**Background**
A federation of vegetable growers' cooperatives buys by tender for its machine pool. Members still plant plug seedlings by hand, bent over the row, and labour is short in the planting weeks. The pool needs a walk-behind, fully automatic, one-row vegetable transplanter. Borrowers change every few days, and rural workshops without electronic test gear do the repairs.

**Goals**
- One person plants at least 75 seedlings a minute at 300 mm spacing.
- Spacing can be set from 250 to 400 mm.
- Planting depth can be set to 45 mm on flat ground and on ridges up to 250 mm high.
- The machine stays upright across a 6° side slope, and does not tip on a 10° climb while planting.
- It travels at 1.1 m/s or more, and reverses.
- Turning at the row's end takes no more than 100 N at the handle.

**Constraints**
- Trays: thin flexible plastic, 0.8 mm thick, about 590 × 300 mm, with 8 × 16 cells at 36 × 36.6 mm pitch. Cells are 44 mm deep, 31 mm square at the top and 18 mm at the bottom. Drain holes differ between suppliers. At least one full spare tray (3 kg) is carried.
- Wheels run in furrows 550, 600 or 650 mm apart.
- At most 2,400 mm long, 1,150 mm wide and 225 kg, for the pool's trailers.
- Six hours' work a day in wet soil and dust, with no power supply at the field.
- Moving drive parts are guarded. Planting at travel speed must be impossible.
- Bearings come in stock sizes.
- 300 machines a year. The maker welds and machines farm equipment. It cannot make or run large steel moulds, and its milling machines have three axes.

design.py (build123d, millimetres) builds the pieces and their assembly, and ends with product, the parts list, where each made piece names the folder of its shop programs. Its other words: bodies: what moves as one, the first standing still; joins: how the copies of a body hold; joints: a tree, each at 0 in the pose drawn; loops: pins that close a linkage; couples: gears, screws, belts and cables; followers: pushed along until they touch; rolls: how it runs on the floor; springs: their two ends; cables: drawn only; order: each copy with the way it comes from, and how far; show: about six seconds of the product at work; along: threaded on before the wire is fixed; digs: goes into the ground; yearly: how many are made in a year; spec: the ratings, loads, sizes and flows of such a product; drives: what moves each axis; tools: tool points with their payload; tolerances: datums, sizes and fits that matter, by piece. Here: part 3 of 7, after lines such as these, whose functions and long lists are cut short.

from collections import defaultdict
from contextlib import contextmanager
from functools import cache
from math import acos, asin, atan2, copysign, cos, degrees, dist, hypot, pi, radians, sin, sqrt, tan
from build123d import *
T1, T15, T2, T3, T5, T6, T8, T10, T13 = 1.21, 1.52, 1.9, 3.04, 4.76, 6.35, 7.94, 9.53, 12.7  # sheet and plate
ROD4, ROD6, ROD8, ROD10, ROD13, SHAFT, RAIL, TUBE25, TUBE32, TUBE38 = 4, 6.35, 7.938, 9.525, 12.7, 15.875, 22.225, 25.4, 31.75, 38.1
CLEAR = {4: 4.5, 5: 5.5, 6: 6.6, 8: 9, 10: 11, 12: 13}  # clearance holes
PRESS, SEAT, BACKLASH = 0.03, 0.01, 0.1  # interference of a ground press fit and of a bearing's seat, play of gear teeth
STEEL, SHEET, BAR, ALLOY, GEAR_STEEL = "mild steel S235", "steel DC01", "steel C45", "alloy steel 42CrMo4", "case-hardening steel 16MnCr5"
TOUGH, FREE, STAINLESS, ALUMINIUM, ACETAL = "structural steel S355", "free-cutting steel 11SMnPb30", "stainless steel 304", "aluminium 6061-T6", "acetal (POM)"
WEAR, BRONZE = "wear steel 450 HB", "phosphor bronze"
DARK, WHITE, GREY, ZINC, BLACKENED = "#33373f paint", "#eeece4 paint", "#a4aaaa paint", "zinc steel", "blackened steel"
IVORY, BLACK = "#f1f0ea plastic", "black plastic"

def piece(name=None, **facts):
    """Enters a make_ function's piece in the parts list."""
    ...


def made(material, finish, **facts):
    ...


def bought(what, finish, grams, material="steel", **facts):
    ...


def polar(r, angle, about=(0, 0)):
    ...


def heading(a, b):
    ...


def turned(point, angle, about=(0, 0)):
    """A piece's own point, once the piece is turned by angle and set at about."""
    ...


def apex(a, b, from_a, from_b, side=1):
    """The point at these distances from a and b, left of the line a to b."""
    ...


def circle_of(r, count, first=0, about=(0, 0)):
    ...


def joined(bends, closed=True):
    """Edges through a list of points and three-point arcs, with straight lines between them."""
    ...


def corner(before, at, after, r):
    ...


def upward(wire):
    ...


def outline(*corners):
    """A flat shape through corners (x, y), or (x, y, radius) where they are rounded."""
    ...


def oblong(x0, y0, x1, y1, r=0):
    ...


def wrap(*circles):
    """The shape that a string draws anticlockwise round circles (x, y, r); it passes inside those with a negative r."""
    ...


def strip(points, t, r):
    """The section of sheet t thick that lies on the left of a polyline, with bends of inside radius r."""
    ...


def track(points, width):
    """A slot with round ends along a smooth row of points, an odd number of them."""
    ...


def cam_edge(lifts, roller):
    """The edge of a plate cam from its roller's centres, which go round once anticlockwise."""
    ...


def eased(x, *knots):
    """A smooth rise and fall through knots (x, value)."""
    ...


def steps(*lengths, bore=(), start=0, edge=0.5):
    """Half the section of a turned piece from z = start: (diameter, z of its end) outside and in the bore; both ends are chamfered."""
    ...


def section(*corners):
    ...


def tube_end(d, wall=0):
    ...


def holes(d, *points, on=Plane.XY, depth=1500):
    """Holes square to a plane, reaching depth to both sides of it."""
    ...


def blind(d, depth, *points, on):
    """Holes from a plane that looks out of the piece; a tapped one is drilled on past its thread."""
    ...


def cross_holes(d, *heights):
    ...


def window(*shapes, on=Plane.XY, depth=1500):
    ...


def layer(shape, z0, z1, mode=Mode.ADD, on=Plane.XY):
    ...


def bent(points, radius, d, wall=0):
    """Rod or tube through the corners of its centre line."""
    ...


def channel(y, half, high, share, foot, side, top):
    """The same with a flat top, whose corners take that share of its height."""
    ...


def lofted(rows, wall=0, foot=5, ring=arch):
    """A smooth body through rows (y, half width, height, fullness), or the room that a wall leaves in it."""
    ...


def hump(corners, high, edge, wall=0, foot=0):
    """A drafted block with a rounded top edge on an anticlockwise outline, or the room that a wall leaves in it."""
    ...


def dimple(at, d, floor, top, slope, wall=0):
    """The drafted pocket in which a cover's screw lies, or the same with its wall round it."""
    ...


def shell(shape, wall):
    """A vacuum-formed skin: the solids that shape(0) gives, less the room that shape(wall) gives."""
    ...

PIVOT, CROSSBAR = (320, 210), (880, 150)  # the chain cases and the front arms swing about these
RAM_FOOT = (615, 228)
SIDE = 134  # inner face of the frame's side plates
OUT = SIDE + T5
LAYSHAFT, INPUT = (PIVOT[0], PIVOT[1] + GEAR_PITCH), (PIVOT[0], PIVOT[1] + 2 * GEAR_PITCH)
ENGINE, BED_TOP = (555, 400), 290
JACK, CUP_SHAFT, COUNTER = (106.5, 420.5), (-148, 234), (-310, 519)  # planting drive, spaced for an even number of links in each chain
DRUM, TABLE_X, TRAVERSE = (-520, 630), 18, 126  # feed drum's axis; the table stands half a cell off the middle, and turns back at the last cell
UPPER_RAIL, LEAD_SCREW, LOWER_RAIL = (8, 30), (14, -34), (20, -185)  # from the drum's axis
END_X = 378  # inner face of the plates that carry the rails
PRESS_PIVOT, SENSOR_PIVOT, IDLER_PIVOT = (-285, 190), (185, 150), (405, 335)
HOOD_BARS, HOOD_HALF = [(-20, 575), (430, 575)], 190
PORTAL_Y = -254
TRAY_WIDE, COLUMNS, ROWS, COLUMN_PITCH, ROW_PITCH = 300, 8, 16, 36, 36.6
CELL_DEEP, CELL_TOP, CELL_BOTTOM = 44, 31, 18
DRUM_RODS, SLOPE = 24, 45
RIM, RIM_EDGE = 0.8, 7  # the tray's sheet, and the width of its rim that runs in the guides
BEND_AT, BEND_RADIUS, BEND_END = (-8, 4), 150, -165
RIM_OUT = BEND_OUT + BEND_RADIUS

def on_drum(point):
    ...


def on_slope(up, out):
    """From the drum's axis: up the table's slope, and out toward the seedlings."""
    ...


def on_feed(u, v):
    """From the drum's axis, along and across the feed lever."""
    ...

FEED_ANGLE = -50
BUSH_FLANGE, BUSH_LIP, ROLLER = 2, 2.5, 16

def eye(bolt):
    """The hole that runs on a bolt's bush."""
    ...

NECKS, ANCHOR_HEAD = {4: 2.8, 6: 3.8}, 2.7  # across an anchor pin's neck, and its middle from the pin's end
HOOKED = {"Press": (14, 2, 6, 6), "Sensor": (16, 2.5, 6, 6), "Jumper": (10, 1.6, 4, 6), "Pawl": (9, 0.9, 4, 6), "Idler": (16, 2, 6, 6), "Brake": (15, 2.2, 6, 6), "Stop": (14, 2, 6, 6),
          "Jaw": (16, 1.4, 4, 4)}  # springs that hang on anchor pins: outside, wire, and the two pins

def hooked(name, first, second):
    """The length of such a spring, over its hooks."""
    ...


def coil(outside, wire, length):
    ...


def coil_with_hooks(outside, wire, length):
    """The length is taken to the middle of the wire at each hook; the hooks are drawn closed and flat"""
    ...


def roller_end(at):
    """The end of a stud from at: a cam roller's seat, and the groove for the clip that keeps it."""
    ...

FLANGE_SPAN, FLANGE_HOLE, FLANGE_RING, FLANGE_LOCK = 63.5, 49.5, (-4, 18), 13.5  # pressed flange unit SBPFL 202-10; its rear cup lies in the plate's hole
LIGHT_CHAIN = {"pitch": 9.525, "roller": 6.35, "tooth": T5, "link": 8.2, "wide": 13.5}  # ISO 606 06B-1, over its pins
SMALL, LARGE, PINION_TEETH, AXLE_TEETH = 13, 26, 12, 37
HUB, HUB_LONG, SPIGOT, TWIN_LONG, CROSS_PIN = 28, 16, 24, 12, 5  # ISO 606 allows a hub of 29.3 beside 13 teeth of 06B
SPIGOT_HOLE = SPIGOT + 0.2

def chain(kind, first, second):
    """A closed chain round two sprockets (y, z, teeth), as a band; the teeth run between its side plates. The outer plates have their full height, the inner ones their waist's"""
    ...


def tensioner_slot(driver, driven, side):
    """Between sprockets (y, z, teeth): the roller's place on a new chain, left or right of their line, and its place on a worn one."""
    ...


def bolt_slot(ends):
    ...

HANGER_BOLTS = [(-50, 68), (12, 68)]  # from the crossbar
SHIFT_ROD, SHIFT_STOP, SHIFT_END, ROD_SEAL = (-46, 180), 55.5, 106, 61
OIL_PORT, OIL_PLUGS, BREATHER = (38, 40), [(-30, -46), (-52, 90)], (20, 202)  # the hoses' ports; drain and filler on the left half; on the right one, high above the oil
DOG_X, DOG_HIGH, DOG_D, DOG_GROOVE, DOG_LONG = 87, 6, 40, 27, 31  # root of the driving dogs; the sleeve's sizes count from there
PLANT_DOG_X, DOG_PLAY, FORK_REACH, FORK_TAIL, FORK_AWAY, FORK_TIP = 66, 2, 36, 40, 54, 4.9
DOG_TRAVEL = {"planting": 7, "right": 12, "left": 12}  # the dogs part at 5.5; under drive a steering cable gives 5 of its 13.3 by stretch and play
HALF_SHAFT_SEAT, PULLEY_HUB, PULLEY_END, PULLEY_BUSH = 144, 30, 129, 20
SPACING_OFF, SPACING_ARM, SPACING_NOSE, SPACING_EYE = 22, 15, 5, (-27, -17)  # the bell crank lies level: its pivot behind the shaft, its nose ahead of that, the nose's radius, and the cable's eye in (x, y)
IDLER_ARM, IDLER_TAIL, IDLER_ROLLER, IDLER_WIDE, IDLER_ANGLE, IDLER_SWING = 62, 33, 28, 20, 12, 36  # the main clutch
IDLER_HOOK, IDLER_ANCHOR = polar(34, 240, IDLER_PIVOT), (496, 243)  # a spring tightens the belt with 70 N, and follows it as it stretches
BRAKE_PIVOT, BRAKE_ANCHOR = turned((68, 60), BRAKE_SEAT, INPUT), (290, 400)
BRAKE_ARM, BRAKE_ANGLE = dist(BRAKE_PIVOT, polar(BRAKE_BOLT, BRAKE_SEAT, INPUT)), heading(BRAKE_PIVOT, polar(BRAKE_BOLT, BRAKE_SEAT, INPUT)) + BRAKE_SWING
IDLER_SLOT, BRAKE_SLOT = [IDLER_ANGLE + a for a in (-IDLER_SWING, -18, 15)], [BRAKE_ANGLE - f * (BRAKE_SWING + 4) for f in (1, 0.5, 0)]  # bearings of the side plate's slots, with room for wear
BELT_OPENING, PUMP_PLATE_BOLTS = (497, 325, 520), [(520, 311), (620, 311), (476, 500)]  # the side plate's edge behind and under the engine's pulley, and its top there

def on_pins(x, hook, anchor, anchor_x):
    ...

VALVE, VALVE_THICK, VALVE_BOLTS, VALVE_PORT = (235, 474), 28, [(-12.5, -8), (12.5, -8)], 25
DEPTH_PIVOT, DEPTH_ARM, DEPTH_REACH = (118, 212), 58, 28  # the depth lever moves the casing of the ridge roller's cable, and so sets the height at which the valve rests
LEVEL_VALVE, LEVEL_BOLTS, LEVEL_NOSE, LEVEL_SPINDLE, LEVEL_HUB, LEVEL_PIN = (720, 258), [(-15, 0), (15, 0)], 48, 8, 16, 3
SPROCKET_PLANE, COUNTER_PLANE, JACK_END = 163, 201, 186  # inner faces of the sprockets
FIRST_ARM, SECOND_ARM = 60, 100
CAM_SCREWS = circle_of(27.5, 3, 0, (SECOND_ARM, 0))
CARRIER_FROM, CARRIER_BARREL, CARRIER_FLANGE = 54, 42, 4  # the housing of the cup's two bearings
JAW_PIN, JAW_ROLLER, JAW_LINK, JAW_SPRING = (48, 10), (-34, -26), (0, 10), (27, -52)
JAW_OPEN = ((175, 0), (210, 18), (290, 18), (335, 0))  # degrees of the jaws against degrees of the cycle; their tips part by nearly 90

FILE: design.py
@made(WEAR, BLACKENED)
def make_jaw_cam():
    """On the second case, about the carrier's shaft."""
    pin = (-JAW_PIN[0], JAW_PIN[1])
    arm = (JAW_ROLLER[0] - pin[0], JAW_ROLLER[1] - pin[1])
    with BuildPart() as p:
        extrude(cam_edge([turned(turned(arm, -eased(a, *JAW_OPEN), pin), a - 90) for a in range(0, 360, 5)], ROLLER / 2), T6)
        holes(CARRIER_BARREL + 0.2, (0, 0))
        holes(CLEAR[4], *[(x - SECOND_ARM, y) for x, y in CAM_SCREWS])
    return p.part


# ================================================================ picker
# A crank works a slotted rocker; the wrist on its end follows a fixed slot, straight out of the cell and then down over the cup.
THROW, ROCKER_FOOT, ROCKER, FOLLOWER, CLAW_REACH, CLAW_BELOW, ENTRY = 35, 130, 230, 50, 170, 11.5, 35
ROCK, STRAIGHT, HANG, FOLLOWER_ANGLE = degrees(asin(THROW / ROCKER_FOOT)), 42, 78, 135
PICK = (DRUM[0] + BEND_AT[0] + BEND_RADIUS - ENTRY + CLAW_REACH, DRUM[1] + CLAW_BELOW)  # the wrist, with the claws in a cell
ROCKER_PIVOT = polar(-ROCKER, 90 + ROCK, PICK)
CRANK = (ROCKER_PIVOT[0], ROCKER_PIVOT[1] + ROCKER_FOOT)
ROCKER_X, FOLLOWER_X, CRANK_X, SLOT_X, BLOCK_HALF = -72.5, -78, -84, -88, 35  # outer face of the rocker, inner faces of the others
SLOT_BOLTS = [(-168, 645), (-78, 608)]
CLAW_PIN, CLAW_EYE, PINCH, FORK_ROOT, BLOCK, WIRE_OFF = (30, 25), (167, 11), 33, 85, (-12, 38), 13
CLAW_ANGLE, CLAW_SHUT = [degrees(atan2(CLAW_PIN[1] - CLAW_EYE[1], CLAW_EYE[0] - CLAW_PIN[0] - back)) for back in (0, PINCH)]
PINCH_PIVOT, PINCH_ARM, PINCH_TAIL, PINCH_BASE = (CRANK[0] + 50, CRANK[1] + 40), 50, 105, 32
PINCH_TURN = ((120, 0), (200, -18), (310, -18), (350, 0))  # degrees of the pinch lever against degrees of the cycle
PINCH_ROLLER = apex(CRANK, PINCH_PIVOT, PINCH_BASE, PINCH_ARM)
SPINDLE_BOLTS = circle_of(30, 3, 30, CRANK)


def wrist(rock):
    """The wrist's place and the claws' direction, with the rocker leaning back by rock."""
    at = polar(ROCKER, 90 + rock, ROCKER_PIVOT)
    level = degrees(asin((at[1] - PICK[1]) / CLAW_REACH))
    swing = eased(at[0] - PICK[0], (STRAIGHT - 8, 0), (2 * ROCKER * sin(radians(ROCK)) + 22, 1))
    full = eased(2 * ROCKER * sin(radians(ROCK)), (STRAIGHT - 8, 0), (2 * ROCKER * sin(radians(ROCK)) + 22, 1))
    return at, 180 + level + HANG * swing / full


def follower_place(rock):
    at, claws = wrist(rock)
    return polar(FOLLOWER, claws + FOLLOWER_ANGLE, at)


@made(WEAR, BLACKENED)
def make_slot_plate():
    path = [follower_place(ROCK * k / 12) for k in range(13, -14, -1)]
    with BuildPart() as p:
        extrude(outline((-236, 584, 12), (-212, 584, 8), (-204, 596, 10), (-66, 596, 12), (-54, 688, 16), (-105, 688, 20), (-175, 658, 15), (-236, 620, 12)), T8)
        window(track(path, ROLLER + 0.8))
        holes(6, *SLOT_BOLTS)
    return p.part


@made(STEEL, ZINC)
def make_spindle_housing():
    long = OUT + CRANK_X - T5 - 0.5
    with BuildPart() as p:
        revolve(steps((42, T5), (74, T5 + 8), (42, long), bore=[(32 - SEAT, 9), (27, long - 9), (32 - SEAT, long)]))
        holes(6, *circle_of(30, 3, 30))
    return p.part


@made(TOUGH, ZINC)
def make_crank_shaft():
    with BuildPart() as p:
        revolve(steps((15 + SEAT, CRANK_X - T5 - 0.5), (20, CRANK_X - T5), (15, CRANK_X), start=-SPROCKET_PLANE - T5, edge=0.3))
        cross_holes(CROSS_PIN, TWIN_LONG / 2 - SPROCKET_PLANE)
    return p.part


@made(TOUGH, ZINC)
def make_picker_crank():
    with BuildPart() as p:
        extrude(wrap((0, 0, 15), (THROW, 0, 10)), T5)
        holes(15.2, (0, 0))
        holes(10.2, (THROW, 0))
    return p.part


def roller_stud(plate, reach):
    """Welded in a plate, with the roller reach away from it."""
    revolve(steps((6, plate), (8, plate + reach), *roller_end(plate + reach), edge=0.3))


@made(TOUGH, ZINC)
def make_crank_pin():
    """Its collar bears on the crank; a circlip keeps the roller on it."""
    end = ROCKER_X + T6 + 0.2
    with BuildPart() as p:
        revolve(steps((10, CRANK_X), (14, ROCKER_X - 0.2), (9.95, end), (9.6, end + 1.1), (9.95, end + 2.5), start=CRANK_X - T5, edge=0.3))
    return p.part


@made(BRONZE, "bronze")
def make_crank_roller():
    with BuildPart() as p:
        revolve(steps((ROLLER, T6), bore=[(10, T6)], edge=0.3))
    return p.part


@made(STEEL, BLACKENED)
def make_follower_stud():
    with BuildPart() as p:
        roller_stud(T5, FOLLOWER_X - T5 - SLOT_X + 0.6)
    return p.part


@made(WEAR, BLACKENED)
def make_rocker():
    with BuildPart() as p:
        extrude(wrap((0, 0, 17), (ROCKER, 0, 17)), T6)
        window(wrap((ROCKER_FOOT - THROW - 1, 0, ROLLER / 2 + 0.1), (ROCKER_FOOT + THROW + 1, 0, ROLLER / 2 + 0.1)))
        holes(RAIL + 0.2, (0, 0), (ROCKER, 0))
    return p.part


@made(STEEL, BLACKENED)
def make_rocker_hub():
    with BuildPart() as p:
        revolve(steps((RAIL, SIDE + ROCKER_X + T6 - 0.2), bore=[(12.1, SIDE + ROCKER_X + T6 - 0.2)]))
    return p.part


WRIST_LONG, WRIST_BUSH = -FOLLOWER_X - BLOCK_HALF - 0.4, (16, 18, PULLEY_BUSH)
WRIST_JOURNAL = WRIST_BUSH[0] - 0.03  # f7, as the lined bushes ask


@made(STEEL, BLACKENED)
def make_wrist_boss():
    with BuildPart() as p:
        revolve(steps((RAIL, WRIST_LONG), bore=[(WRIST_BUSH[1], WRIST_LONG)]))
    return p.part


@made(GEAR_STEEL, BLACKENED)
def make_wrist_shaft():
    with BuildPart() as p:
        revolve(steps((11.94, FOLLOWER_X), (WRIST_JOURNAL, -BLOCK_HALF), (9.97, -11), start=FOLLOWER_X - T5))
        cross_holes(3, -BLOCK_HALF + 10)
    return p.part


@made(STEEL, BLACKENED)
def make_follower_arm():
    with BuildPart() as p:
        extrude(wrap((0, 0, 12), (FOLLOWER, 0, 8)), T5)
        holes(12.2, (0, 0))
        holes(6.2, (FOLLOWER, 0))
    return p.part

@made(ALUMINIUM, "aluminium")
def make_claw_holder():
    with BuildPart() as p:
        layer(oblong(BLOCK[0], -SHAFT / 2, BLOCK[1], SHAFT / 2), -BLOCK_HALF, BLOCK_HALF)
        revolve(section((0, -BLOCK_HALF), (5, -BLOCK_HALF), (5, -10), (0, -7)), mode=Mode.SUBTRACT)
        add(Solid.revolve(outline((BLOCK[0], 0), (BLOCK[1], 0), (BLOCK[1], 5.25), (8, 5.25), (6.8, 3.25), (BLOCK[0], 3.25)), 360, Axis.X), mode=Mode.SUBTRACT)  # for the ejector rod and its spring
        holes(5.5, (0, WIRE_OFF), on=Plane.YZ)
        blind(8, 14, (0, 0), on=Plane((BLOCK[0], 0, WIRE_OFF), z_dir=(-1, 0, 0)))  # for the adjuster on which the pinch cable's casing bears
        cross_holes(3, -BLOCK_HALF + 10)
        holes(4, *[(CLAW_PIN[0], s * CLAW_PIN[1]) for s in (1, -1)], on=Plane.XZ)
    return p.part


@made(STAINLESS, "stainless steel")
def make_claw_eye():
    with BuildPart() as p:
        revolve(steps((ROD13, 3), bore=[(6.1, 3)], start=-3, edge=0.2))
    return p.part


@made(STAINLESS, "stainless steel")
def make_claw():
    with BuildPart() as p:
        revolve(section((0, ROD13 / 2), (2, ROD13 / 2), (2, CLAW_REACH - CLAW_PIN[0] - 1.5), (0.5, CLAW_REACH - CLAW_PIN[0]), (0, CLAW_REACH - CLAW_PIN[0])))
    return p.part


@made(STAINLESS, "stainless steel")
def make_ejector_rod():
    with BuildPart() as p:
        revolve(steps((ROD6, BLOCK[0] - 0.75), (5, BLOCK[0]), (ROD6, FORK_ROOT + 12), start=BLOCK[0] - 12))
        cross_holes(2, BLOCK[0] - 7)
    return p.part


@made(STAINLESS, "stainless steel")
def make_ejector_fork():
    """Drawn back, its eyes close the claws; the spring drives it forward to their tips, to open them and strip the plug."""
    end = CLAW_EYE[0] + T15 / 2
    with BuildPart() as p:
        layer(strip([(FORK_ROOT, -ROD6 / 2 - T15), (end, -ROD6 / 2 - T15), (end, CLAW_BELOW + 6)], T15, T15), -16, 16)
        window(outline((FORK_ROOT + 16, -7, 5), (end + 5, -7), (end + 5, 7), (FORK_ROOT + 16, 7, 5)), on=Plane.XZ)
        holes(3, (FORK_ROOT + 8, WIRE_OFF), on=Plane.XZ)
        holes(5, *[(CLAW_BELOW, s * CLAW_EYE[1]) for s in (1, -1)], on=Plane.YZ)
    return p.part


@made("stainless steel 304", "stainless steel")
def make_ejector_spring():
    with BuildPart() as p:
        coil(9.5, 1.1, FORK_ROOT - 8)
    return p.part


@made(WEAR, BLACKENED)
def make_pinch_cam():
    arm = (PINCH_ROLLER[0] - PINCH_PIVOT[0], PINCH_ROLLER[1] - PINCH_PIVOT[1])
    about = (PINCH_PIVOT[0] - CRANK[0], PINCH_PIVOT[1] - CRANK[1])
    with BuildPart() as p:
        extrude(cam_edge([turned(turned(arm, eased(a, *PINCH_TURN), about), -a) for a in range(360, 0, -4)], ROLLER / 2), T5)
        holes(SPIGOT_HOLE, (0, 0))
    return p.part


@made(STEEL, ZINC)
def make_pinch_lever():
    with BuildPart() as p:
        extrude(wrap((0, 0, 12), (PINCH_ARM, 0, 8)), T5)
        extrude(wrap((0, 0, 12), (0, PINCH_TAIL, 6)), T5)
        holes(eye(8), (0, 0))
        holes(6.2, (PINCH_ARM, 0))
        holes(5, (0, PINCH_TAIL))
    return p.part


@made(STEEL, ZINC)
def make_pinch_stud():
    with BuildPart() as p:
        roller_stud(T5, 2)
    return p.part


# ================================================================ press rollers and ridge roller
PRESS_AT, PRESS_X, PRESS_TILT, PRESS_RADIUS, PRESS_HUB = (-430, 91), 74, 20, 85, (-17, 46)
SHIM = 1.5
PRESS_PINS = [end + way * (BUSH_LIP + SHIM + 2.2) for end, way in zip(PRESS_HUB, (-1, 1))]
PRESS_HALF = (PRESS_HUB[1] - PRESS_HUB[0]) / 2 - 3  # a roller is two dishes, welded rim to rim into a closed drum that sheds the soil
PRESS_DISH = [(15.2, 0), (60, 0), (PRESS_RADIUS - T15 - 2, 3), (PRESS_RADIUS - T15, PRESS_HALF)]
SENSOR_AT, SENSOR_RADIUS, SENSOR_HALF = (5, 38.5), 38, 70  # as near the cup as its stroke allows


def on_press_axle(out, ahead=0, up=0):
    x, z = turned((out, up), -PRESS_TILT, (PRESS_X, PRESS_AT[1]))
    return x, PRESS_AT[0] + ahead, z


PRESS_KNEE = on_press_axle(62, 96, 36)  # the arm passes outside the drum, and then turns in to its tube
PRESS_ROOT = heading(PRESS_PIVOT, PRESS_KNEE[1:])
PRESS_ARM = [*[(110, *polar(r, PRESS_ROOT, PRESS_PIVOT)) for r in (RAIL / 2, 45)], PRESS_KNEE, on_press_axle(84), on_press_axle(PRESS_PINS[0] - 6)]
SENSOR_ARM = [(105, *polar(RAIL / 2, heading(SENSOR_PIVOT, SENSOR_AT), SENSOR_PIVOT)), (105, *SENSOR_AT), (-SENSOR_HALF - 12, *SENSOR_AT)]


@made(STEEL, ZINC)
def make_pivot_rod():
    with BuildPart() as p:
        layer(tube_end(SHAFT), -SIDE, SIDE)
        for s in (1, -1):
            blind(8, 18, (0, 0), on=Plane((0, 0, s * SIDE), z_dir=(0, 0, s)))
    return p.part


@made(STEEL, DARK)
def make_arm_tube():
    with BuildPart() as p:
        layer(tube_end(RAIL, 3), 0.3 - SIDE, SIDE - 0.3)
    return p.part


SENSOR_SWING, PRESS_SWING = (-14, 14), (-17, 38)  # the press rollers rise 47 and drop 68, and so stay on the soil on every ridge and at every depth
ARM_STOP, ARM_EAR, ARM_CRANK_X = 30, 39, SIDE - 0.5
PRESS_EAR, PRESS_ANCHOR = polar(ARM_EAR, 25), (-312, 388)
SENSOR_HOOK, SENSOR_ANCHOR = polar(58, 130), (18, 205)  # a spring lays the ridge roller on the soil, and draws the valve's spool to 'lower' as the roller drops


def arm_crank(swing, ear):
    """A pin in the side plate stands in its notch."""
    half, ends = ROD8 / 2 + 0.05, (90 - swing[1], 90 - swing[0])
    extrude(wrap((0, 0, 17), (*polar(35, ends[0] - 14), 6), (*polar(35, ends[1] + 14), 6)), T5)
    extrude(wrap((0, 0, 17), (*ear, 8)), T5)
    window(wrap(*[(*polar(r, ends[k]), half) for r, k in ((ARM_STOP - 0.3, 0), (50, 0), (50, 1), (ARM_STOP - 0.3, 1))]))
    holes(RAIL + 0.2, (0, 0))
    holes(6, ear)


@made(STEEL, DARK)
def make_arm_crank():
    """Its ear takes the sensor's cable."""
    with BuildPart() as p:
        arm_crank(SENSOR_SWING, (ARM_EAR, 0))
    return p.part


@made(STEEL, DARK)
def make_press_crank():
    """Its ear takes the rollers' spring."""
    with BuildPart() as p:
        arm_crank(PRESS_SWING, PRESS_EAR)
    return p.part


@made(STEEL, DARK)
def make_sensor_lever():
    with BuildPart() as p:
        extrude(wrap((0, 0, 17), (*SENSOR_HOOK, 8)), T5)
        holes(RAIL + 0.2, (0, 0))
        holes(6, SENSOR_HOOK)
    return p.part


SENSOR_SPRING = on_pins(ARM_CRANK_X - 16 + ANCHOR_HEAD, turned(SENSOR_HOOK, 0, SENSOR_PIVOT), SENSOR_ANCHOR, OUT - 20 + ANCHOR_HEAD)


@made("spring steel", BLACKENED)
def make_sensor_spring():
    with BuildPart() as p:
        coil_with_hooks(*HOOKED["Sensor"][:2], hooked("Sensor", *SENSOR_SPRING))
    return p.part


PRESS_SPRING_FROM = (ARM_CRANK_X - 16 + ANCHOR_HEAD, *turned(PRESS_EAR, 0, PRESS_PIVOT))
PRESS_SPRING_TO = (OUT - 16 + ANCHOR_HEAD, *PRESS_ANCHOR)


@made("spring steel", BLACKENED)
def make_press_spring():
    with BuildPart() as p:
        coil_with_hooks(*HOOKED["Press"][:2], hooked("Press", PRESS_SPRING_FROM, PRESS_SPRING_TO))
    return p.part


def press_arm(hand):
    bent([(hand * x, y, z) for x, y, z in PRESS_ARM], 20, SHAFT)
    for out in PRESS_PINS:
        x, y, z = on_press_axle(out)
        holes(4, (hand * x, z), on=Plane.XZ.offset(-y), depth=SHAFT / 2 + 0.1)


@made(STEEL, DARK)
def make_right_press_arm():
    with BuildPart() as p:
        press_arm(1)
    return p.part


@made(STEEL, DARK)
def make_left_press_arm():
    with BuildPart() as p:
        press_arm(-1)
    return p.part


@made(SHEET, DARK)
def make_press_roller():
    with BuildPart() as p:
        revolve(Plane.XZ * strip(PRESS_DISH[::-1], T15, 6))
    return p.part


@made(STEEL, DARK)
def make_press_hub():
    with BuildPart() as p:
        revolve(steps((30, PRESS_HUB[1]), bore=[(22, PRESS_HUB[1])], start=PRESS_HUB[0]))
    return p.part


@bought("support washer DIN 988 S 16 x 22 x 1.5", "steel", None)
def make_thrust_washer():
    with BuildPart() as p:
        extrude(tube_end(22, 2.95), SHIM)
    return p.part


@made(STEEL, DARK)
def make_sensor_arm():
    with BuildPart() as p:
        bent(SENSOR_ARM, 14, ROD13)
        holes(4, *[(s * (SENSOR_HALF + 2.5), SENSOR_AT[1]) for s in (1, -1)], on=Plane.XZ.offset(-SENSOR_AT[0]), depth=7)
    return p.part


@made("HDPE", "grey plastic")
def make_ridge_roller():
    with BuildPart() as p:
        revolve(steps((2 * SENSOR_RADIUS, SENSOR_HALF), bore=[(13, SENSOR_HALF)], start=-SENSOR_HALF, edge=3))
    return p.part


# ================================================================ tray table, drawn about the feed drum's axis
TABLE_SIDE, RING_X, DRUM_BORE, JOURNAL_FROM = 172, 153, 108.4, 151
JOURNAL = DRUM_BORE - 0.8  # the acetal has room to swell, warm and wet
TABLE_OUT = TABLE_SIDE + T3
DRUM_ROD, ROD_RADIUS, FIRST_ROD, RATCHET, RATCHET_ROOT = 3, 104, 7.2, 72, 64  # the first rod stands this many degrees above the picking row
WHEEL_ROOT, WHEEL_TIP = 109, 124  # the rings' teeth give the hand a hold, to wind the first tray in
RATCHET_X = RING_X + T3
PAWL_X = RATCHET_X + 3
JOURNAL_SCREWS = [(-38, 14), (-30, -28), (42, 0)]
GUIDE_RADIUS, LEDGE_RADIUS = BEND_RADIUS + 1.2 + ROD6 / 2, BEND_RADIUS - RIM - 0.2 - ROD6 / 2  # the rim runs between two rods
GUIDE_IN, GUIDE_MOUTH, GUIDE_OUT = 95, (25, 5), 65  # their straight runs before and after the bend, and their flared mouth
TIES = [polar(GUIDE_RADIUS + (ROD6 + ROD10) / 2, a, BEND_AT) for a in (-52, -82)]
GUIDE_TIE = polar(GUIDE_RADIUS + (ROD6 + ROD10) / 2, BEND_END, BEND_AT)
FLOOR_OUT, FLOOR_HALF, FLOOR_ENDS, FLOOR_EDGE, FLOOR_BEVEL = RIM_OUT - CELL_DEEP, 146, (38, 512), 0.3, 15  # the cells slide on it, from the back plate down to the drum's rods
FLOOR_SCREWS, FLOOR_RODS = (-3 * COLUMN_PITCH, 3 * COLUMN_PITCH), (95, 165)  # the heads lie between two columns of cells
FLOOR_TIES = [on_slope(s, FLOOR_OUT - T15 - ROD10 / 2) for s in FLOOR_RODS]
SIDE_GUIDE_X, SIDE_GUIDE, SIDE_GUIDE_UP, SIDE_GUIDE_FLARE = TRAY_WIDE / 2 + 0.5, (BEND_RADIUS - 12, BEND_RADIUS + 7), 122, (26, 9)  # beside the tray's rim
CHEEK = [(-143, 344, 3), (-180, 340, 3), (-178, 225, 3), (-111, 173, 3), (-6, 210, 3)]
CHEEK_BOLTS, BACK_SCREWS = [(-108, 200), (-55, 215)], [on_slope(s, 112) for s in (262, 340)]
HOOP_AT, HOOP_END, HOOP_TUBE = (-245, 255), (-20, 92), 19.05
HOOP_BOLTS = [polar(s, heading(HOOP_END, HOOP_AT), HOOP_END) for s in (45, 100)]
HOOP_X = TABLE_OUT + HOOP_TUBE / 2
COVER_POSTS, COVER_X, COVER_DEEP, COVER_SEAT = [(-62, 8), (66, 43)], TABLE_OUT + 23, 30, 25.6
GUARD_BOLTS = [(64, 115), (108, 75)]
FEED_PIVOT, PAWL_PIN, FEED_TURN = (140, 30), (84, 42), 21  # along and across the lever
PAWL_STOP = (83, -14)  # at the stroke's end the pawl is wedged against it, so that the drum cannot run on
PAWL_HOOK, SPRING_PIN = (80, 62), (106, 94)  # one spring holds the pawl in and draws the lever back
JUMPER_NOSE, JUMPER_HOOK = (70, 0, 4.5), (56, 94)  # on the left, a jumper in a star wheel sets each row and holds it both ways
NUT, NUT_LONG = 44, 37
NUT_SCREWS = circle_of(17.5, 2, 0, LEAD_SCREW)
SCREW_LEAD, SCREW_END, GENEVA_X = 72, END_X + 35, END_X + 13
GENEVA, GENEVA_SPAN, GENEVA_PIN, GENEVA_LOCK, GENEVA_LEAD = (COUNTER[0] - 64, COUNTER[1]), 64, 8, 33, 70  # the pin is this far short of the middle of its slot

FEED_X, FEED_CAM, FEED_NOSE, FEED_RISE = TABLE_OUT + 0.2 + T5 / 2, 14.5, 6.5, (-22, 19)  # base radius of the cams; degrees of the Geneva pin, from the middle of its slot, in which they lift
FEED_SHAFT = turned((GENEVA[0] - DRUM[0], GENEVA[1] - DRUM[1]), -FEED_ANGLE)
FEED_ARM, FEED_GAP = 27, 3  # on its stop the lever's toe travels this far above the cams' base circles: three times the table's sag and play
FEED_TOE = apex(FEED_PIVOT, FEED_SHAFT, FEED_ARM, FEED_CAM + FEED_NOSE + FEED_GAP)
FEED_KNEE = polar(23, 80, FEED_PIVOT)  # the lever arches over the cam's lobe


def with_feed_lever(point, turn):
    return turned((point[0] - FEED_PIVOT[0], point[1] - FEED_PIVOT[1]), turn, FEED_PIVOT)


def table_side():
    """Cut away behind, where the drum's toothed ring lies open."""
    lobe = [on_feed(149, 8), on_feed(149, 52)]
    extrude(outline((-2, -207, 20), (42, -207, 20), (78, -148, 20), (*lobe[0], 30), (*lobe[1], 30), (152, 20, 60), (108, 108, 60), (-10, 205, 5), (-50, 235, 10), (-128, 215, 10),
                    (-120, 146, 12), (-52, 98, 20), (-82, 8, 30), (-48, -50, 40), (0, -105, 60)), T3)
    holes(27, UPPER_RAIL, LEAD_SCREW)
    holes(RAIL, LOWER_RAIL)
    holes(CLEAR[6], *JOURNAL_SCREWS, *TIES, *FLOOR_TIES, *CHEEK_BOLTS, *HOOP_BOLTS, *GUARD_BOLTS)
    holes(6, on_feed(*SPRING_PIN))


@made(STEEL, WHITE)
def make_right_table_side():
    with BuildPart() as p:
        table_side()
        holes(CLEAR[6], *COVER_POSTS, PAN_SCREW)
        holes(8.4, on_feed(*FEED_PIVOT))
        holes(ROD8 + 0.2, on_feed(*PAWL_STOP))
        window(track([on_feed(*with_feed_lever(PAWL_PIN, (FEED_TURN + 0.5) * f)) for f in (0, 0.5, 1)], ROD13 + 0.1))  # its ends stop the feed lever
    return p.part


@made(TOUGH, WHITE)
def make_left_table_side():
    with BuildPart() as p:
        table_side()
        holes(CLEAR[4], *NUT_SCREWS)
        holes(8.2, on_feed(*PAWL_PIN))
    return p.part


@made(ACETAL, BLACK)
def make_drum_journal():
    """The drum turns on it, and it slides on the upper rail."""
    with BuildPart() as p:
        revolve(steps((JOURNAL, TABLE_SIDE - JOURNAL_FROM)))
        holes(22.5, UPPER_RAIL)
        holes(26, LEAD_SCREW)
        holes(4, *NUT_SCREWS)
        holes(6, *JOURNAL_SCREWS)
    return p.part


@made(ACETAL, BLACK)
def make_rail_bush():
    with BuildPart() as p:
        revolve(steps((RAIL + 0.1, 8), (30, 22), bore=[(16.1, 22)]))
    return p.part


@made(STEEL, ZINC)
def make_drum_ring():
    step = 360 / DRUM_RODS
    tooth = [(WHEEL_ROOT, -0.3, 2), (WHEEL_TIP, -0.1, 2), (WHEEL_TIP, 0.1, 2), (WHEEL_ROOT, 0.3, 2)]
    with BuildPart() as p:
        extrude(outline(*[(*polar(r, FIRST_ROD + (k + share) * step), blend) for k in range(DRUM_RODS) for r, share, blend in tooth]), T3)
        holes(DRUM_BORE, (0, 0))
        holes(DRUM_ROD + 0.2, *circle_of(ROD_RADIUS, DRUM_RODS, FIRST_ROD))
    return p.part


@made(TOUGH, ZINC)
def make_drum_rod():
    with BuildPart() as p:
        layer(tube_end(DRUM_ROD), -RATCHET_X, RATCHET_X)
    return p.part


@made(WEAR, ZINC)
def make_ratchet():
    step = 360 / DRUM_RODS
    with BuildPart() as p:
        extrude(outline(*[c for k in range(DRUM_RODS) for c in (polar(RATCHET, k * step - 3.5), polar(RATCHET, k * step - 2.5), polar(RATCHET_ROOT, k * step))]), T8)
        holes(DRUM_BORE, (0, 0))
    return p.part


@made(WEAR, ZINC)
def make_star_wheel():
    step = 360 / DRUM_RODS
    with BuildPart() as p:
        extrude(outline(*[c for k in range(DRUM_RODS) for c in (polar(RATCHET_ROOT, k * step), *[polar(RATCHET, (k + 0.5) * step + a) for a in (-0.5, 0.5)])]), T8)
        holes(DRUM_BORE, (0, 0))
    return p.part


@made(WEAR, BLACKENED)
def make_jumper():
    spine = [JUMPER_NOSE, (82, 3, 6), (*PAWL_PIN, 11), (50, 80, 6), (*JUMPER_HOOK, 5)]
    with BuildPart() as p:
        for ends in zip(spine, spine[1:]):
            extrude(wrap(*ends), T5)
        holes(eye(6), PAWL_PIN)
        holes(4, JUMPER_HOOK)
    return p.part


@made("spring steel", BLACKENED)
def make_jumper_spring():
    with BuildPart() as p:
        coil_with_hooks(*HOOKED["Jumper"][:2], hooked("Jumper", JUMPER_HOOK, SPRING_PIN))
    return p.part


@made(WEAR, BLACKENED)
def make_pawl():
    """Drawn as the feed lever lies, 1.6 behind a tooth, so that it drops in."""
    x, y = PAWL_PIN
    with BuildPart() as p:
        extrude(outline((RATCHET_ROOT + 2, 1.6), (RATCHET + 4, 1.6, 1), (x + 12, y - 2, 12), (x + 2, y + 9), (x - 10, y - 4, 10), (RATCHET + 2, 20, 10)), T5)
        extrude(wrap((x, y, 11), (*PAWL_HOOK, 5)), T5)
        holes(eye(6), PAWL_PIN)
        holes(4, PAWL_HOOK)
    return p.part


def pawl_stud(face, plate):
    """Welded in a plate whose inner face is at face; a circlip keeps the pawl on it."""
    revolve(steps((9.95, PAWL_X - 1.3), (9.6, PAWL_X - 0.2), (9.95, PAWL_X + T5 + 0.2), (ROD13, face), (8, face + plate), start=PAWL_X - 2.5, edge=0.2))


@made(STEEL, ZINC)
def make_feed_pawl_stud():
    with BuildPart() as p:
        pawl_stud(TABLE_OUT + 0.2, T5)
    return p.part


@made(STEEL, WHITE)
def make_jumper_stud():
    with BuildPart() as p:
        pawl_stud(TABLE_SIDE, T3)
    return p.part


@piece(bought="DIN471 10")
def make_circlip():
    with BuildPart() as p:
        extrude(tube_end(13.2, 1.8), 1)
        window(oblong(0, -1, 8, 1))
    return p.part


@made(WEAR, BLACKENED)
def make_feed_lever():
    with BuildPart() as p:
        extrude(wrap((*PAWL_PIN, 9), (*FEED_PIVOT, 10.5)), T5)
        extrude(wrap((*FEED_PIVOT, 10.5), (*FEED_KNEE, 7)), T5)
        extrude(wrap((*FEED_KNEE, 7), (*FEED_TOE, FEED_NOSE)), T5)
        holes(eye(8), FEED_PIVOT)
        holes(8.2, PAWL_PIN)
    return p.part


@made(TOUGH, WHITE)
def make_pawl_stop():
    with BuildPart() as p:
        revolve(steps((ROD8, TABLE_OUT), start=PAWL_X - 0.5))
    return p.part


def feed_lift(turn):
    """The share of its stroke that the feed lever has made, this far into the Geneva wheel's step; the drum runs evenly, though the wheel does not."""
    pin = lambda a: degrees(asin(min(1, max(-1, sqrt(2) * sin(radians(min(90, a) - 45)))))) - min(90, a) + 45
    share = lambda a: min(1, max(0, (pin(max(0, a)) - FEED_RISE[0]) / (FEED_RISE[1] - FEED_RISE[0])))
    clear = degrees(FEED_GAP / FEED_ARM) / FEED_TURN * eased(turn, (-12, 1), (14, 0), (140, 0), (200, 1))  # the gap is taken up only once the toe is over the cam
    return sum(share(turn + a) for a in range(-6, 7, 2)) / 7 * eased(turn, (96, 1), (170, 0)) - clear


@made(WEAR, BLACKENED)
def make_feed_cam():
    """Drawn as the lever meets it; it turns clockwise. One stands under the feed lever at each end of the table's travel."""
    toe = lambda turn: [a - b for a, b in zip(with_feed_lever(FEED_TOE, FEED_TURN * feed_lift(turn)), FEED_SHAFT)]
    with BuildPart() as p:
        extrude(cam_edge([turned(toe(a), a) for a in range(-90, 270, 5)], FEED_NOSE + 0.05), T10)
        holes(SHAFT + 0.125, (0, 0))
    return p.part


@made(STEEL, BLACKENED)
def make_cam_hub():
    with BuildPart() as p:
        revolve(steps((TUBE25, HUB_LONG), bore=[(SHAFT + 0.025, HUB_LONG)]))
        cross_holes(CROSS_PIN, HUB_LONG / 2)
    return p.part


@made("stainless steel 304", "stainless steel")
def make_pawl_spring():
    with BuildPart() as p:
        coil_with_hooks(*HOOKED["Pawl"][:2], hooked("Pawl", PAWL_HOOK, SPRING_PIN))
    return p.part


@made(STEEL, DARK)
def make_tie_rod():
    """All five are alike; two of them take the floor's screws."""
    with BuildPart() as p:
        layer(tube_end(ROD10), -TABLE_SIDE, TABLE_SIDE)
        for s in (1, -1):
            blind(6, 16, (0, 0), on=Plane((0, 0, s * TABLE_SIDE), z_dir=(0, 0, s)))
        holes(4, *[(0, x) for x in FLOOR_SCREWS], on=Plane.YZ)
    return p.part


@made("aluminium 5052-H32", "aluminium")
def make_table_floor():
    """y up the slope. Its upper end lies on the back plate and is feathered, so that the next tray slides on to it."""
    foot, top = FLOOR_ENDS
    with BuildPart() as p:
        layer(oblong(-FLOOR_HALF, foot, FLOOR_HALF, top, 4), -T15, 0)
        window(outline((top, FLOOR_EDGE - T15), (top, 1), polar(8, 180 - FLOOR_BEVEL, (top, FLOOR_EDGE - T15))), on=Plane.YZ)
        holes(CLEAR[4], *[(x, s) for x in FLOOR_SCREWS for s in FLOOR_RODS])
    return p.part


def rim_rod(r, flare):
    """Drawn about the bend's centre, out along x and up the slope along y."""
    wound, (long, wide) = BEND_END - SLOPE, GUIDE_MOUTH
    mouth, knee = Vector(r + flare * wide, GUIDE_IN + long), Vector(r, GUIDE_IN)
    path = joined([[mouth], corner(mouth, knee, Vector(r, 0), 30), [polar(r, wound * f) for f in (0, 0.5, 1)], [turned((r, -GUIDE_OUT), wound)]], closed=False)
    sweep(Plane(mouth, z_dir=knee - mouth) * tube_end(ROD6), path)


@made(STEEL, DARK)
def make_tray_guide():
    """It lies over the tray's rim, bends it round the drum, and sends the empty tray up along the flap."""
    with BuildPart() as p:
        rim_rod(GUIDE_RADIUS, 1)
    return p.part


@made(STEEL, DARK)
def make_tray_ledge():
    """It lies under the tray's rim, so that the cells never rest on the drum's rods."""
    with BuildPart() as p:
        rim_rod(LEDGE_RADIUS, -1)
    return p.part


def side_guide(hand):
    """A rail 0.5 beside the tray's rim, all the way round the drum, with a flared mouth. Drawn about the bend's centre, out along x and up the slope along y."""
    (inner, outer), (long, flare), wound = SIDE_GUIDE, SIDE_GUIDE_FLARE, BEND_END - SLOPE
    *ties, floor_tie = [turned((y - BEND_AT[0], z - BEND_AT[1]), -SLOPE) for y, z in (*TIES, GUIDE_TIE, FLOOR_TIES[0])]
    face = hand * SIDE_GUIDE_X
    low, high = sorted((face, face + hand * T3))
    edge = lambda r: [polar(r, wound * f) for f in (0, 0.5, 1)]
    layer(upward(joined([edge(outer), *[[turned((r, -GUIDE_OUT), wound)] for r in (outer, inner)], edge(inner)[::-1]])), low, high)
    for at in ties:
        layer(Pos(*at) * tube_end(20), low, high)
    layer(strip([(0, face), (SIDE_GUIDE_UP, face), (SIDE_GUIDE_UP + long, face + hand * flare)][::hand], T3, T3), inner, outer, on=Plane.YZ)
    layer(wrap((*floor_tie, 9), (inner, floor_tie[1], 14)), low, high)
    holes(ROD10 + 0.2, *ties, floor_tie)


@made(STEEL, DARK)
def make_right_side_guide():
    with BuildPart() as p:
        side_guide(1)
    return p.part


@made(STEEL, DARK)
def make_left_side_guide():
    with BuildPart() as p:
        side_guide(-1)
    return p.part


@made(STEEL, GREY)
def make_cheek():
    with BuildPart() as p:
        extrude(outline(*CHEEK), T2)
        holes(CLEAR[6], *CHEEK_BOLTS, *BACK_SCREWS)
    return p.part


def tray_guard(hand):
    """Bolted outside the table's side, with its lip over the tray's edge. Drawn out from the drum along x, and up the slope along y."""
    top = RIM_OUT + 27
    layer(strip([(108, 0), (top, 0), (top, -hand * 30)][::hand], T2, T2), -62, 48, on=Plane.XZ)
    holes(CLEAR[6], *[turned(b, -SLOPE) for b in GUARD_BOLTS])


@made(SHEET, WHITE)
def make_right_tray_guard():
    with BuildPart() as p:
        tray_guard(1)
    return p.part


@made(SHEET, WHITE)
def make_left_tray_guard():
    with BuildPart() as p:
        tray_guard(-1)
    return p.part


HOOP = [(HOOP_X, *HOOP_END), (HOOP_X, *HOOP_AT), (-HOOP_X, *HOOP_AT), (-HOOP_X, *HOOP_END)]
HOOP_GRIP = [(x, *polar(up, 105, HOOP_AT)) for x, up in ((85, HOOP_TUBE / 2), (85, 50), (-125, 50), (-125, HOOP_TUBE / 2))]
FLAP_LONG, FLAP_HALF, FLAP_SCREWS, FLAP_ANGLE = 232, 164, (-90, 90), BEND_END + 90


@made(STEEL, "#e6dccb paint")
def make_table_hoop():
    with BuildPart() as p:
        bent(HOOP, 2 * HOOP_TUBE, HOOP_TUBE, 1.5)
        holes(9.7, *HOOP_BOLTS, on=Plane.YZ)
        holes(9.7, *[(x, 0) for x in FLAP_SCREWS], on=Plane((0, *HOOP_AT), x_dir=(1, 0, 0), z_dir=(0, *polar(1, FLAP_ANGLE + 90))), depth=12)
    return p.part


@made(STEEL, "#e6dccb paint")
def make_hoop_sleeve():
    """Welded through the tube, so that a screw does not crush it."""
    with BuildPart() as p:
        revolve(steps((ROD10, HOOP_TUBE), bore=[(6.3, HOOP_TUBE)], edge=0.2))
    return p.part


@made(STEEL, "#e6dccb paint")
def make_hoop_grip():
    with BuildPart() as p:
        bent(HOOP_GRIP, 14, ROD10)
    return p.part


@made("PP", "#8a6f3f plastic")
def make_tray_flap():
    """The empty tray slides up along it."""
    with BuildPart() as p:
        half = [(FLAP_HALF - 24, -9, 4), (FLAP_HALF - 20, 12, 6), (FLAP_HALF, 28, 10), (FLAP_HALF, FLAP_LONG, 10)]  # its shoulders follow the bends of the hoop
        extrude(outline(*half, *[(-x, y, r) for x, y, r in half[::-1]]), 2)
        holes(CLEAR[6], *[(x, 0) for x in FLAP_SCREWS])
    return p.part


BACK_RIM, BACK_WALL, BACK_FOOT, BACK_TOP = 122, 2.8, 240, 612
BACK_ROWS = [(225, 174.9, 26, 0.25), (340, 174.9, 26, 0.25), (440, 174.9, 25.5, 0.3), (512, 174.5, 23.6, 0.4), (565, 172, 18, 0.6), (598, 160, 12, 0.8), (616, 128, 8, 0.9)]  # up the slope, half width, depth under the rim, roundness
BACK_KEEL = [(228, 112, 100, 0.2), (280, 116, 72, 0.25), (354, 122, 44, 0.4), (430, 130, 33, 0.5), (500, 136, 23, 0.6), (540, 138, 14, 0.7)]  # the deep middle of its back
BACK_RIBS, BACK_RIB = (-52, 52), [(231, 13, 106, 0.05), (280, 12, 79, 0.07), (354, 11, 50, 0.11), (430, 10, 36, 0.15), (485, 9.5, 19, 0.28)]


def back_plate(wall=0, foot=0):
    """A shallow pan with rounded upper corners; a ribbed keel deepens toward its foot."""
    pan, keel, rib = [lofted(rows, wall, foot + 5 - k, channel) for k, rows in enumerate((BACK_ROWS, BACK_KEEL, BACK_RIB))]
    return pan.fuse(keel, *[Pos(x, 0) * rib for x in BACK_RIBS]).solid()


@made("ASA", IVORY)
def make_back_plate():
    with BuildPart() as p:
        shell(back_plate, BACK_WALL)
        layer(oblong(-200, BACK_FOOT, 200, BACK_TOP), 0, 120, Mode.INTERSECT)
        holes(CLEAR[6], *[(turned(b, -SLOPE)[1], BACK_RIM - turned(b, -SLOPE)[0]) for b in BACK_SCREWS], on=Plane.YZ)
    return p.part


FEED_LOBE = [(-136, 48, 58), (-52, -40, 60), (-2, -88, 12), (-16, 62, 20), (150, -44, 30), (218, -48, 12), (150, 28, 90), (22, 98, 200), (-116, 134, 52)]  # it arches over both shafts
FEED_PAN = [(-40, 70, 12), (-24, -50, 12), (14, -104, 20), (-14, -160, 30), (-12, -232, 14), (64, -222, 24), (102, -144, 40), (108, -80, 20), (158, -68, 14), (164, -4, 12)]  # and the pan runs down round the lower rail
PAN_SCREW, LONG_SPACER = (54, -148), 38.1
FEED_PAN_DEEP = TABLE_OUT + LONG_SPACER + 2 - COVER_X


def feed_cover(wall=0, foot=0):
    body = hump(FEED_PAN, FEED_PAN_DEEP, 6, wall, foot).fuse(hump(FEED_LOBE, COVER_DEEP, 9, wall, foot))
    return body.cut(dimple(COVER_POSTS[0], 20, COVER_SEAT, COVER_DEEP + 1, 55, wall))


@made("ASA", IVORY)
def make_feed_cover():
    with BuildPart() as p:
        shell(feed_cover, 2)
        holes(28, UPPER_RAIL, LEAD_SCREW, LOWER_RAIL)
        holes(CLEAR[6], *COVER_POSTS, PAN_SCREW)
    return p.part


def post(long):
    revolve(steps((ROD13, long)))
    for z in (0, long):
        blind(6, 16, (0, 0), on=Plane((0, 0, z), z_dir=(0, 0, z - 1)))


@made(FREE, ZINC)
def make_feed_cover_post():
    with BuildPart() as p:
        post(COVER_X - TABLE_OUT + COVER_SEAT - 2)
    return p.part


# ---------------------------------------------------------------- rails and traverse
def rail(d):
    layer(tube_end(d), -END_X, END_X)
    for s in (1, -1):
        blind(8, 18, (0, 0), on=Plane((0, 0, s * END_X), z_dir=(0, 0, s)))


@made(BAR, "#55565a steel")
def make_upper_rail():
    with BuildPart() as p:
        rail(RAIL)
    return p.part


@made(BAR, "#55565a steel")
def make_lower_rail():
    with BuildPart() as p:
        rail(SHAFT)
    return p.part


# Each plant takes half a turn of the screw: seven steps of one cell, and an eighth in which the table stands at the end and the drum is fed on.
SCREW_NAME = "self-reversing lead screw 25, lead 72, stroke 252, half a turn of dwell at each end, with follower nut"  # its crossed groove takes a fourth axis to cut, so it is bought


@bought(SCREW_NAME, BLACKENED, 2500)
def make_lead_screw():
    with BuildPart() as p:
        revolve(steps((SHAFT, 1 - END_X), (25, -10), (22, END_X - 3), (SHAFT, SCREW_END), start=-END_X - 25))
    return p.part


@bought(SCREW_NAME, "brass", 280, "bronze")
def make_lead_nut():
    with BuildPart() as p:
        revolve(steps((NUT, NUT_LONG), bore=[(25.2, NUT_LONG)]))
        holes(CLEAR[4], *circle_of(17.5, 2))
    return p.part


@made(BRONZE, "bronze")
def make_screw_bush():
    with BuildPart() as p:
        revolve(steps((28, BUSH_LIP), (22 + 2 * PRESS, 10), bore=[(16, 10)], edge=0.3))
    return p.part


@made(BAR, BLACKENED)
def make_counter_shaft():
    with BuildPart() as p:
        layer(tube_end(SHAFT), STOP_X - HUB_LONG, GENEVA_X + 2 * T5 + TWIN_LONG + 0.5)
        cross_holes(CROSS_PIN, STOP_X - HUB_LONG / 2, COUNTER_PLANE - HUB_LONG / 2, GENEVA_X + T5 + TWIN_LONG + 0.5 - HUB_LONG / 2)
    return p.part


GENEVA_THROW = GENEVA_SPAN / sqrt(2)


@made(WEAR, BLACKENED)
def make_geneva_wheel():
    """It steps the table one cell while the claws are out, and holds it while they are in."""
    with BuildPart() as p:
        extrude(tube_end(2 * GENEVA_THROW), T5)
        holes(2 * GENEVA_LOCK + 0.5, *circle_of(GENEVA_SPAN, 4))
        window(*[wrap((*polar(GENEVA_SPAN - GENEVA_THROW, a), GENEVA_PIN / 2 + 0.15), (*polar(60, a), GENEVA_PIN / 2 + 0.15)) for a in (45, 135, 225, 315)])
        holes(SPIGOT_HOLE, (0, 0))
    return p.part


@made(STEEL, BLACKENED)
def make_geneva_lock():
    with BuildPart() as p:
        extrude(tube_end(2 * GENEVA_LOCK), T5)
        holes(2 * GENEVA_THROW + 2, (GENEVA_SPAN, 0))
        holes(SPIGOT_HOLE, (0, 0))
    return p.part


@made(STEEL, BLACKENED)
def make_geneva_crank():
    with BuildPart() as p:
        extrude(wrap((-12, 0, 14), (GENEVA_THROW, 0, 7)), T5)
        holes(GENEVA_PIN + 0.1, (GENEVA_THROW, 0))
    return p.part


@made(ALLOY, BLACKENED)
def make_geneva_pin():
    with BuildPart() as p:
        revolve(steps((ROD8, 2 * T5 + 0.5)))
    return p.part


# When the planting lever is thrown off, a spring lays a pawl on a disc of the counter shaft. With the cup at the top it drops into the disc's notch,
# draws the planting clutch out as it falls, and holds the cup there
STOP_SPACER = 7
STOP_X, STOP_DISC, STOP_NOSE, STOP_ARM, STOP_SWING, STOP_EYES = SIDE - STOP_SPACER - 0.3 - T5, 32, 5, 46, 16, (28, 55)  # the eyes of the clutch's cable and the lever's
STOP_PIVOT, STOP_ANCHOR = polar(58, -41, COUNTER), (-368, 440)
STOP_ANGLE = heading(STOP_PIVOT, apex(COUNTER, STOP_PIVOT, STOP_DISC + STOP_NOSE + 2, STOP_ARM, -1))
STOP_TAIL = -90 + STOP_SWING / 2
STOP_SPRING = on_pins(STOP_X + T5 - 16 + ANCHOR_HEAD, polar(42, STOP_TAIL, STOP_PIVOT), STOP_ANCHOR, OUT - 30 + ANCHOR_HEAD)


@made(WEAR, BLACKENED)
def make_stop_disc():
    """Drawn as it stands with the cup at the top; the notch has a long ramp and a steep end."""
    about = (STOP_PIVOT[0] - COUNTER[0], STOP_PIVOT[1] - COUNTER[1])
    seat, mouth = [polar(STOP_ARM, STOP_ANGLE - a, about) for a in (STOP_SWING, 0)]
    ramp = polar(34, heading((0, 0), seat) + 88, seat)
    with BuildPart() as p:
        extrude(tube_end(2 * STOP_DISC), T5)
        window(wrap((*seat, STOP_NOSE + 0.05), (*mouth, STOP_NOSE + 1), (*ramp, STOP_NOSE)))
        holes(SPIGOT_HOLE, (0, 0))
    return p.part

@made(WEAR, BLACKENED)
def make_stop_pawl():
    """Drawn as the lever's cable holds it out; the slot lets the cable go back while the pawl waits for the notch."""
    knee, slot = polar(STOP_ARM - 12, STOP_ANGLE + 11), [polar(STOP_EYES[1], STOP_TAIL - STOP_SWING * f) for f in (0, 0.5, 1)]
    with BuildPart() as p:
        extrude(wrap((*polar(STOP_ARM, STOP_ANGLE), STOP_NOSE), (*knee, 7)), T5)
        extrude(wrap((0, 0, 12), (*knee, 7)), T5)
        extrude(wrap((0, 0, 12), *[(*at, 7.5) for at in slot[::-1]]), T5)
        holes(eye(8), (0, 0))
        holes(5, polar(STOP_EYES[0], STOP_TAIL))
        holes(6, polar(dist(STOP_PIVOT, STOP_SPRING[0][1:]), STOP_TAIL))
        window(track(slot, 5))
    return p.part


@made("spring steel", BLACKENED)
def make_stop_spring():
    with BuildPart() as p:
        coil_with_hooks(*HOOKED["Stop"][:2], hooked("Stop", *STOP_SPRING))
    return p.part


FEED_CAMS = [FEED_X + s * TRAVERSE - T10 / 2 for s in (-1, 1)]
CAM_HUBS = [FEED_CAMS[0] - HUB_LONG, FEED_CAMS[1] - HUB_LONG, END_X - BUSH_LIP - 0.2 - HUB_LONG]  # the last is a collar


@made(BAR, BLACKENED)
def make_geneva_shaft():
    with BuildPart() as p:
        layer(tube_end(SHAFT), CAM_HUBS[0], GENEVA_X + 2 * T5 + TWIN_LONG)
        cross_holes(CROSS_PIN, *[x + HUB_LONG / 2 for x in CAM_HUBS], GENEVA_X + T5 + TWIN_LONG / 2)
    return p.part


@bought("roller chain 06B-1, 52 links", BLACKENED, None)
def make_screw_chain():
    with BuildPart() as p:
        chain(LIGHT_CHAIN, (*GENEVA, LARGE), (*on_drum(LEAD_SCREW), SMALL))
    return p.part


# ================================================================ frame
STAY_X = OUT + TUBE32 / 2
STAY = [(-340, 375), (-575, 375), (-875, 842)]
STAY_ANGLE = heading(STAY[1], STAY[2])
STAY_BOLTS = [polar(-s, STAY_ANGLE, STAY[2]) for s in (22, 72)]
GUARD_Z, GUARD_X = 490, 485
GUARD_Y = STAY[1][0] + (GUARD_Z - STAY[1][1]) / tan(radians(STAY_ANGLE))
GUARD = [(STAY_X + TUBE32 / 2, GUARD_Y, GUARD_Z), (GUARD_X, GUARD_Y, GUARD_Z), (GUARD_X, -420, GUARD_Z), (GUARD_X, -300, 565), (GUARD_X, -245, 425), (GUARD_X, -385, 425)]
OUTRIGGER = (-425, STAY[0][1] + (TUBE32 + TUBE25) / 2)
CROSS_TUBES = [(195, 215), (445, 215), (579, RAM_FOOT[1])]
FRAME_SLEEVE, SUN_BOSS = 62, 62
GUIDE_TUBE = turned((400, (TUBE32 + TUBE25) / 2), STAY_ANGLE, STAY[1])
PORTAL_BOLTS = [(112, 545), (156, 545)]
FORK_Z, FORK_AT = -T5 / 2 - 0.2, {name: DOG_GROOVE - FORK_TIP - 0.1 + travel / 2 for name, travel in DOG_TRAVEL.items()}  # top of the forks' lugs from their shafts, and their pivots from the dogs' root
SHORT_LUG = SIDE - DOG_X - FORK_AT["right"]
SPACING_PIVOT = (OUT + SHORT_LUG, LAYSHAFT[0] - SPACING_OFF)  # a third short lug, outside the plate, carries the spacing crank
PLANT_STOP = (JACK[0] - FORK_AWAY - FORK_TAIL, JACK[1] + T5 / 2 + 2.6)
CABLE_WINDOW = outline((85, 262, 15), (240, 262, 15), (240, 330, 15), (85, 345, 15))
GUARDED = {"cup": (JACK, CUP_SHAFT, (57, 227)), "picker": (JACK, CRANK, (57, 227)), "table": (CUP_SHAFT, COUNTER, (66, 262))}  # each chain's ends, and the posts of its guard
TENSIONERS = {"cup": tensioner_slot((*JACK, SMALL), (*CUP_SHAFT, LARGE), -1), "picker": tensioner_slot((*JACK, SMALL), (*CRANK, LARGE), -1),
              "table": tensioner_slot((*CUP_SHAFT, SMALL), (*COUNTER, SMALL), -1), "screw": tensioner_slot((*GENEVA, LARGE), (*on_drum(LEAD_SCREW), SMALL), 1)}
SHORT_GUARD_X, LONG_GUARD_X, GUARD_WALL = (156, 177), (192, 219), 2  # rim and top of the chain guards


def guard_posts(name):
    start, end, along = GUARDED[name]
    return [polar(s, heading(start, end), start) for s in along]


def flange_bolts(at, angle=90):
    return [polar(s * FLANGE_SPAN / 2, angle, at) for s in (1, -1)]


def side_plate(front, rear):
    """The part that both sides share, closed by each one's own corners beside the engine and at the rear"""
    foot = OUTRIGGER[1] - TUBE25 / 2
    extrude(outline((-455, 352, 8), (-340, 272, 25), (PRESS_PIVOT[0] - 16, PRESS_PIVOT[1] - 26, 20), (-190, 190, 40), (120, 190, 20), (170, 130, 20), (205, 130, 20), (260, 168, 30), (380, 168, 30), (430, 186, 30), (925, 192, 8), (925, 244, 15),
                    (700, BED_TOP - T3, 30), *front, (448, 592, 14), (412, 592, 14), (385, 508, 20), (190, 508, 20), (150, 470, 20), (20, 470, 25), (-2, 592, 14), *rear,
                    (OUTRIGGER[0] + TUBE25 / 2, 430, 10), (OUTRIGGER[0] + TUBE25 / 2, foot), (-455, foot)), T5)
    window(oblong(-62, 235, 45, 315, 30), CABLE_WINDOW, outline((-295, 345, 15), (-245, 320, 15), (-245, 410, 15), (-295, 410, 15)))
    holes(FRAME_SLEEVE + 0.3, PIVOT)
    window(wrap((*JACK, 18), (JACK[0], JACK[1] + 80, 18)))
    holes(FLANGE_HOLE, JACK)
    holes(CLEAR[6], *flange_bolts(JACK, 0))
    holes(CLEAR[8], PRESS_PIVOT, SENSOR_PIVOT, *[turned(b, 0, CROSSBAR) for b in HANGER_BOLTS])
    holes(ROD8 + 0.2, *[polar(ARM_STOP, 90, at) for at in (PRESS_PIVOT, SENSOR_PIVOT)])
    holes(6, PRESS_ANCHOR)
    holes(SHAFT + 0.2, *HOOD_BARS)


@made(STEEL, DARK)
def make_right_side_plate():
    """The table passes close over the eye that carries the Geneva shaft."""
    y, z, r = *GENEVA, FEED_CAM
    with BuildPart() as p:
        side_plate([(436, BED_TOP - T3, 10)], [(-40, 592, 14), (-62, 470, 25), (-200, 470, 20), (-215, 565, 8), (PORTAL_Y + T2 + T6, 565), (PORTAL_Y + T2 + T6, 500, 4), (-274, 500, 8), (-278, 565, 10), (-338, 565, 10), (-346, z + r, 6), (y - r, z + r, r - 0.5), (y - r, 470, 20)])
        window(Pos(*LAYSHAFT) * tube_end(46), Pos(*LAYSHAFT) * oblong(-49, -9, 0, 3.2, 3))  # for the spacing pulley's bell crank
        holes(SUN_BOSS + 0.3, CUP_SHAFT)
        holes(ROD13 + 0.2, turned(SHIFT_ROD, 0, PIVOT), PLANT_STOP)
        holes(FLANGE_HOLE, COUNTER)
        holes(22, GENEVA)
        holes(CLEAR[6], *flange_bolts(COUNTER), *[turned(b, 0, LEVEL_VALVE) for b in LEVEL_BOLTS])
        holes(8.4, STOP_PIVOT)
        holes(6, STOP_ANCHOR, SENSOR_ANCHOR)
        holes(8.2, *guard_posts("cup"), *guard_posts("table"))
        for name in ("cup", "table"):
            bolt_slot(TENSIONERS[name])
    return p.part


@made(STEEL, DARK)
def make_left_side_plate():
    """With the pump's plate it guards the main belt."""
    edge, sill, top = BELT_OPENING
    with BuildPart() as p:
        side_plate([(650, BED_TOP - T3, 10), (640, sill, 10), (edge, sill, 6), (edge, top, 10), (446, top, 8)],
                   [(-60, 625, 20), (-175, 668, 15), (-225, 600, 20), (PORTAL_Y + T2 + T6, 565), (PORTAL_Y + T2 + T6, 500, 4), (-330, 480, 30)])
        holes(32, turned(OIL_PLUGS[1], 0, PIVOT))  # to reach the oil filler
        window(track([polar(BRAKE_ARM, a, BRAKE_PIVOT) for a in BRAKE_SLOT], 19), track([polar(IDLER_ARM, a, IDLER_PIVOT) for a in IDLER_SLOT], 19))
        bolt_slot(TENSIONERS["picker"])
        holes(CLEAR[8], *PUMP_PLATE_BOLTS)
        holes(6.4, DEPTH_PIVOT)
        holes(6, IDLER_ANCHOR, BRAKE_ANCHOR)
        holes(42.2, CRANK)
        holes(CLEAR[6], *SPINDLE_BOLTS, *SLOT_BOLTS, *[turned(b, 0, VALVE) for b in VALVE_BOLTS])
        holes(8.4, PINCH_PIVOT, IDLER_PIVOT, BRAKE_PIVOT)
        holes(CLEAR[8], ROCKER_PIVOT)
        holes(8.2, *guard_posts("picker"))
    return p.part
